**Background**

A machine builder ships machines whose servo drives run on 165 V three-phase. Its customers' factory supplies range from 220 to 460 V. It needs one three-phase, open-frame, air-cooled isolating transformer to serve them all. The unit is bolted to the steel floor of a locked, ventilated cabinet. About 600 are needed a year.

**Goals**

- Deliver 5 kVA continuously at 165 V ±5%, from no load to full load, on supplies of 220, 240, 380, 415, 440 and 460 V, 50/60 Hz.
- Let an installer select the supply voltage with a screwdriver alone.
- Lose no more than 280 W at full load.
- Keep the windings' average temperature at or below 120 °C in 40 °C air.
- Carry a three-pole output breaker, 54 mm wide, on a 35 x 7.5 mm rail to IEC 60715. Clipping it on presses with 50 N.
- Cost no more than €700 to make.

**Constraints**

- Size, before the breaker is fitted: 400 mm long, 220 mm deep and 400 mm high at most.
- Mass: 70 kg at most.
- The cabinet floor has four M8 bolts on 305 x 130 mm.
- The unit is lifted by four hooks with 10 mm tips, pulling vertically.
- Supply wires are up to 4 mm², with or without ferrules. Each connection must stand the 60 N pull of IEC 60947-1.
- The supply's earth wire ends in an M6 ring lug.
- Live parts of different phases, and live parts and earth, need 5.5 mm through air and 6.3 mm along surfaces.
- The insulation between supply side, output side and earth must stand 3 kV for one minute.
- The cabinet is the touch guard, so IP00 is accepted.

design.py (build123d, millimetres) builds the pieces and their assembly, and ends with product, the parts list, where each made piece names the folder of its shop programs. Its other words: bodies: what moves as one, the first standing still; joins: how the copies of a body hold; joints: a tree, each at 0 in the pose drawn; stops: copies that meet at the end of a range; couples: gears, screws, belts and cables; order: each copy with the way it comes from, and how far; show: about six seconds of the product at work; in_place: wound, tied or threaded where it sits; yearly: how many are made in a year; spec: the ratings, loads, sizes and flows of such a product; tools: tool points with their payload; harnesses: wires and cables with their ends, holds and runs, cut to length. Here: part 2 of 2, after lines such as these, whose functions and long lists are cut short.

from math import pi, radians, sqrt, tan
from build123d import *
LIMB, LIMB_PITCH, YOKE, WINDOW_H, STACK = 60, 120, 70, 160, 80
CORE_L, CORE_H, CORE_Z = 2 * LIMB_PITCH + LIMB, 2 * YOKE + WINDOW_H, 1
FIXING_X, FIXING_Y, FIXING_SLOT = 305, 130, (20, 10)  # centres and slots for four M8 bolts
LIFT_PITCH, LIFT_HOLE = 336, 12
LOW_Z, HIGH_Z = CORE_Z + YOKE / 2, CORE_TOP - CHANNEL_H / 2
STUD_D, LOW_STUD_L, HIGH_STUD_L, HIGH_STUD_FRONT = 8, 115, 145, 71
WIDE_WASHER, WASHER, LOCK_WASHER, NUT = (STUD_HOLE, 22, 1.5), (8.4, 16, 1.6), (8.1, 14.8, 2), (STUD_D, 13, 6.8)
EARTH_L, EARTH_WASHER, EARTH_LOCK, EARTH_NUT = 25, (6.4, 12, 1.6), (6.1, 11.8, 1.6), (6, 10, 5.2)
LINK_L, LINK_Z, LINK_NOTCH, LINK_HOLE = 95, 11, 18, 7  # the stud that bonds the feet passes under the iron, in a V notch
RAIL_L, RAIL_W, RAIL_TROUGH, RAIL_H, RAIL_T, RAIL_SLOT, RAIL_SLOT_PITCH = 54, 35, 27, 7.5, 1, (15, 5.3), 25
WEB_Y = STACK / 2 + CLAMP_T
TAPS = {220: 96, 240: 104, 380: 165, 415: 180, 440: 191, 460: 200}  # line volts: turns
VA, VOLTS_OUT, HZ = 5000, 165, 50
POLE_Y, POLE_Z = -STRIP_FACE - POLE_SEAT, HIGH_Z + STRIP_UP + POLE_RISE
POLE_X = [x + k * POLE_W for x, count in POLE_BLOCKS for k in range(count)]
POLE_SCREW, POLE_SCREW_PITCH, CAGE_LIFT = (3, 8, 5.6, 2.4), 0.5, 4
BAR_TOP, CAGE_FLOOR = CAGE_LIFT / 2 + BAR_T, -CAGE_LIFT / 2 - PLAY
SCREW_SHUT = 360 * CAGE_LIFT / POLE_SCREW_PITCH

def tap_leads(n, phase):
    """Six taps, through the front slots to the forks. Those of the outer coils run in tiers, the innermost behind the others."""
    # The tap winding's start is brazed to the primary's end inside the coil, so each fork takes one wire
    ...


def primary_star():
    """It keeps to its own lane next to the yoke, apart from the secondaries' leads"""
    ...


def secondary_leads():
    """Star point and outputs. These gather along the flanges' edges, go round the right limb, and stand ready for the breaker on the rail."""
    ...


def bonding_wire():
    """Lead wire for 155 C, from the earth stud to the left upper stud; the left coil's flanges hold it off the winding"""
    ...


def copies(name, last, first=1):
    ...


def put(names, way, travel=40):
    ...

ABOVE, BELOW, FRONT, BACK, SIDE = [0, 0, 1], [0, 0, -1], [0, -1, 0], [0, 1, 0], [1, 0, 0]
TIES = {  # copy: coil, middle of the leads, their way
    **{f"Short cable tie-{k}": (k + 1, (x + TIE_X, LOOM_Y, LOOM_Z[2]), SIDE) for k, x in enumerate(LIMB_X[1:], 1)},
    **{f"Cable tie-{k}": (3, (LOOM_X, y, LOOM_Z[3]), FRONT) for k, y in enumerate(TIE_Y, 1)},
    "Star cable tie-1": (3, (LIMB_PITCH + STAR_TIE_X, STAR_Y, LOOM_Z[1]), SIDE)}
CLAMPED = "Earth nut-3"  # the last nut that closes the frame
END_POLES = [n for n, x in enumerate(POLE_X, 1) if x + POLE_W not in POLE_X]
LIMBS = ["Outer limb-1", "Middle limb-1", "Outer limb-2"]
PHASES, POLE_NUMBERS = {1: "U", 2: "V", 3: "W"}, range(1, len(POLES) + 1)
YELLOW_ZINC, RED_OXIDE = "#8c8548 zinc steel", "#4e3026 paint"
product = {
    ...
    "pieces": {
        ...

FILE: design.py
        "Terminal bar": {"folder": "bar", "material": "copper ETP", "finish": "tin"},
        "Rating plate": {"folder": "rating_plate", "material": "aluminium 5052-H32", "finish": "aluminium"},
        "Rail": {"bought": f"slotted hat rail IEC 60715 TH 35 x 7.5, cropped to {RAIL_L}", "material": "steel", "finish": YELLOW_ZINC, "grams": 18},
        "Terminal screw": {"bought": "ISO7045 M3x8"},
        "Lower stud": {"bought": f"ROD M8x{LOW_STUD_L}"},
        "Upper stud": {"bought": f"ROD M8x{HIGH_STUD_L}"},
        "Nut": {"bought": "ISO4032 M8"},
        "Washer": {"bought": "ISO7089 M8"},
        # Lock washers are drawn as closed rings, pressed flat
        "Earth lock washer": {"bought": "lock washer DIN 127 B6", "material": "spring steel", "finish": "zinc steel", "grams": 1},
        "Lock washer": {"bought": "lock washer DIN 127 B8", "material": "spring steel", "finish": "zinc steel", "grams": 2},
        "Wide washer": {"bought": "plain washer {} x {} x {}".format(*WIDE_WASHER), "material": "steel", "finish": "zinc steel", "grams": 4},
        "Spacer washer": {"bought": "plain washer ISO 7093 M8", "material": "steel", "finish": "zinc steel", "grams": 6},
        "Fibre washer": {"bought": "glass-fibre washer {} x {} x {}".format(*WIDE_WASHER), "material": "G10 laminate", "finish": "#6b6840 plastic", "grams": 1},
        "Rail screw": {"bought": "ISO7045 M4x8"},
        "Rail washer": {"bought": "DIN137 M4"},
        "Rail nut": {"bought": "ISO4032 M4"},
        "Hanger screw": {"bought": "ISO7045 M4x10"},
        "Hanger washer": {"bought": "DIN137 M4"},
        "Hanger nut": {"bought": "ISO4032 M4"},
        "Earth stud": {"bought": f"STUD M6x{EARTH_L}"},
        "Bonding stud": {"bought": f"weld stud M6 x {LINK_L}", "material": "mild steel S235", "finish": YELLOW_ZINC, "grams": 18,
                         "threads": [{"male": True, "d": EARTH_NUT[0], "pitch": 1, "from": [0, 0, LINK_L - EARTH_L], "to": [0, 0, LINK_L]}]},
        "Earth nut": {"bought": "ISO4032 M6"},
        "Earth washer": {"bought": "ISO7089 M6"},
        "Foot lug": {"bought": "ring terminal DIN 46234 6-6", "material": "copper", "finish": "tin", "grams": 1.6},
        "Clamp lug": {"bought": "ring terminal DIN 46234 8-6", "material": "copper", "finish": "tin", "grams": 2},
        "Label": {"bought": "blank adhesive label 85 x 28", "material": "polyester film", "finish": "white plastic", "grams": 0.6},
        **{name: {"bought": "cable tie 2.5 x 100, ETFE for 170 C", "material": "ETFE", "finish": "#e8e0c0 plastic", "grams": 0.3}
           for name in ("Cable tie", "Short cable tie", "Star cable tie")},
    },
    "bodies": {"frame": ["Bottom yoke-1"], **{f"{part} {n}": [f"Terminal {part}-{n}"] for n in POLE_NUMBERS for part in ("screw", "cage")}},
    "joins": [
        # Threads, earth faces, keyholes and the leads' free lengths are masked for the dip.
        *[[a, b, "glue"] for a in LIMBS for b in ("Bottom yoke-1", "Core yoke-1")],
        ["Rating plate-1", "Core yoke-1", "glue"], ["Label-1", "Core yoke-1", "glue"],
        *[[f"{a}-{n}", f"{b}-{n}", "glue"] for n in PHASES for a, b in (
            ("Primary winding", "Bobbin"), ("Tap winding", "Primary winding"), ("Barrier", "Tap winding"),
            ("Secondary winding", "Barrier"), ("Outer wrap", "Secondary winding"))],
        *[[f"{band}-{n}", f"{under}-{n}", "glue"] for n in PHASES for band, under in (
            ("End band", "Bobbin"), ("Upper end band", "Bobbin"), ("Margin band", "Barrier"), ("Upper margin band", "Barrier"))],
        *[[f"Bobbin-{n}", "Bottom yoke-1", "glue"] for n in PHASES],
        *[[name, seat, "glue"] for n in PHASES for seat in (LIMBS[n - 1], f"Bobbin-{n}")
          for name in copies("Wedge", 2 * n, 2 * n - 1) + copies("Wedge", 2 * n + 6, 2 * n + 5)],
        *[[f"Terminal cover-{n}", f"Terminal housing-{n}", "snap"] for n in POLE_NUMBERS],
        *[[f"Terminal housing-{n}", "Carrier strip-1", "snap"] for n in POLE_NUMBERS],
        *[[f"Terminal end plate-{k}", f"Terminal housing-{n}", "weld"] for k, n in enumerate(END_POLES, 1)],  # ultrasonic
        *[[tie, f"Bobbin-{n}", "tie"] for tie, (n, *_) in TIES.items()],
        ["Bonding stud-1", "Front foot-1", "weld"],  # stud weld, before plating
        ["Earth stud-1", "Rear foot-1", "press"],  # self-clinching; its flush ribbed head is undrawn
    ],
    "joints": [joint for n, x in enumerate(POLE_X, 1) for joint in (
        {"name": f"terminal {n}", "type": "hinge", "on": "frame", "moves": f"screw {n}", "at": [x, POLE_Y, POLE_Z + BAR_TOP + POLE_SCREW[1]],
         "axis": BELOW, "range": [0, SCREW_SHUT]},
        {"name": f"clamp {n}", "type": "slide", "on": "frame", "moves": f"cage {n}", "at": [x, POLE_Y, POLE_Z],
         "axis": ABOVE, "range": [0, CAGE_LIFT]})],
    "couples": [{"follows": f"clamp {n}", "drive": f"terminal {n}", "ratio": POLE_SCREW_PITCH / 360,
                 "between": [f"Terminal cage-{n}", f"Terminal screw-{n}"]} for n in POLE_NUMBERS],
    "stops": [{"joint": f"clamp {n}", "at": at, "between": [f"Terminal cage-{n}", f"Terminal {part}-{n}"]}
              for n in POLE_NUMBERS for at, part in ((0, "housing"), (CAGE_LIFT, "bar"))],
    # Supply wires, fuses, output breaker and touch guard belong to the cabinet
    "harnesses": [primary_star(), secondary_leads(), bonding_wire(), *[tap_leads(n, phase) for n, phase in PHASES.items()]],
    "order": [
        {"put": ["Bottom yoke-1"]}, put(LIMBS, ABOVE, 2 * YOKE),  # stacked together packet by packet
        *[step for n in PHASES for step in (
            {"group": f"coil {n}", "steps": [{"put": [f"Bobbin-{n}"]}, *[{"put": names, "in_place": "wound"} for names in (
                [f"End band-{n}", f"Upper end band-{n}"], [f"Primary winding-{n}"], [f"Tap winding-{n}"], [f"Barrier-{n}"],
                [f"Margin band-{n}", f"Upper margin band-{n}"], [f"Secondary winding-{n}"], [f"Outer wrap-{n}"])]]},
            put([f"@coil {n}"], ABOVE, CORE_H))],
        put(["Core yoke-1"], ABOVE, 2 * YOKE),  # laced in packet by packet
        put(copies("Wedge", 6), ABOVE, 2 * YOKE), put(copies("Wedge", 12, 7), BELOW, 2 * YOKE),
        put(copies("Stud sleeve", 4), FRONT, 2 * STACK),
        {"group": "earthed foot", "steps": [{"put": ["Rear foot-1"]}, put(["Earth stud-1"], FRONT)]},
        {"group": "bonded foot", "steps": [{"put": ["Front foot-1"]}, put(["Bonding stud-1"], BACK)]},
        put(["@earthed foot"], BACK), put(["Top clamp-2"], BACK), put(["@bonded foot"], FRONT, 2 * STACK), put(["Top clamp-1"], FRONT),
        put(copies("Lower stud", 2) + copies("Upper stud", 2), FRONT, 2 * STACK),
        put(copies("Fibre washer", 3) + ["Wide washer-5"], BACK), put(copies("Wide washer", 4), FRONT),
        *[step for name in ("Washer", "Lock washer", "Nut") for step in (put(copies(name, 4), FRONT), put(copies(name, 8, 5), BACK))],
        put(copies("Hanger", 4), ABOVE, CORE_H), put(copies("Hanger screw", 4), FRONT), put(copies("Hanger screw", 8, 5), BACK),
        *[step for name in ("Hanger washer", "Hanger nut") for step in (put(copies(name, 4), BACK), put(copies(name, 8, 5), FRONT))],
        put(["Earth lock washer-3"], BACK, 15), put([CLAMPED], BACK, 15),
        # Outputs and star points are dressed, joined and tied before the dip.
        {"put": list(TIES), "in_place": "tied"}, put(["Rating plate-1", "Label-1"], ABOVE),
        {"group": "bridge", "steps": [
            {"put": ["Bridge-1"]}, put(["Rail-1"], ABOVE), put(copies("Rail screw", 2), ABOVE),
            put(copies("Rail washer", 2), BELOW), put(copies("Rail nut", 2), BELOW)]},
        put(["Foot lug-1", "Clamp lug-1"], BACK),  # both come crimped on the bonding wire
        *[put([name], BACK) for name in ("Earth lock washer-1", "Earth nut-1", "Earth washer-1", "Earth washer-2", "Earth lock washer-2", "Earth nut-2")],
        put(["Washer-11"], BACK), put(["Bridge sleeve-1"], BACK), put(["Fibre washer-4"], BACK), put(["@bridge"], ABOVE, YOKE),
        put(["Fibre washer-5"], BACK), *[put(copies(name, 10, 9), BACK) for name in ("Washer", "Lock washer", "Nut")],
        put(["Spacer washer-1"], FRONT), put(["Carrier strip-1"], FRONT), put(copies("Spacer washer", 3, 2), FRONT),
        *[put(copies(name, 12, 11), FRONT) for name in ("Lock washer", "Nut")],
        *[step for n in POLE_NUMBERS for step in (
            {"group": f"clamp {n}", "steps": [
                {"put": [f"Terminal cage-{n}"]}, put([f"Terminal bar-{n}"], BACK), put([f"Terminal screw-{n}"], ABOVE)]},
            {"group": f"pole {n}", "steps": [
                {"put": [f"Terminal housing-{n}"]}, put([f"@clamp {n}"], SIDE),
                *[put([f"Terminal end plate-{k}"], SIDE) for k, end in enumerate(END_POLES, 1) if end == n]]},
            put([f"@pole {n}"], ABOVE))],
        # The poles go on unwired. The taps are soldered in the bare forks under them, and then covered.
        *[put([f"Terminal cover-{n}"], FRONT) for n in POLE_NUMBERS],
    ],
    "show": [{"move": {f"terminal {n}": turn for n in POLE_NUMBERS[2::len(TAPS)]}, "seconds": 3}
             for turn in (SCREW_SHUT, 0)],
    "spec": {"volts": max(TAPS), "amps": 17.5, "hz": HZ, "watts": VA, "watts_lost": 252, "ka": 0.8, "cooling": "AN", "ip": 0,
             "grams": 62000, "size": [384, 180, None],
             "mates": [["Rail-1", "DIN rail"], ["Earth stud-1", "stud M6"],
                       ["Front foot-1", f"holes {FIXING_X}"], ["Rear foot-1", f"holes {FIXING_X}"]],
             "loads": [{"on": f"Top clamp-{n}", "newtons": 155, "way": ABOVE, "at": [end * LIFT_PITCH / 2, side * WEB_Y, HIGH_Z + LIFT_HOLE / 2]}
                       for n, side in ((1, -1), (2, 1)) for end in (-1, 1)]  # its weight on four hooks
             + [{"on": "Terminal housing-10", "newtons": 60, "way": FRONT, "at": [POLE_X[9], POLE_Y, POLE_Z]}],  # IEC 60947-1 pull, 4 mm2
             "swap": {"pull": ABOVE, "grip": "Top clamp-1", "release": "four M8 foot bolts", "live": False, "tools": True}},
}
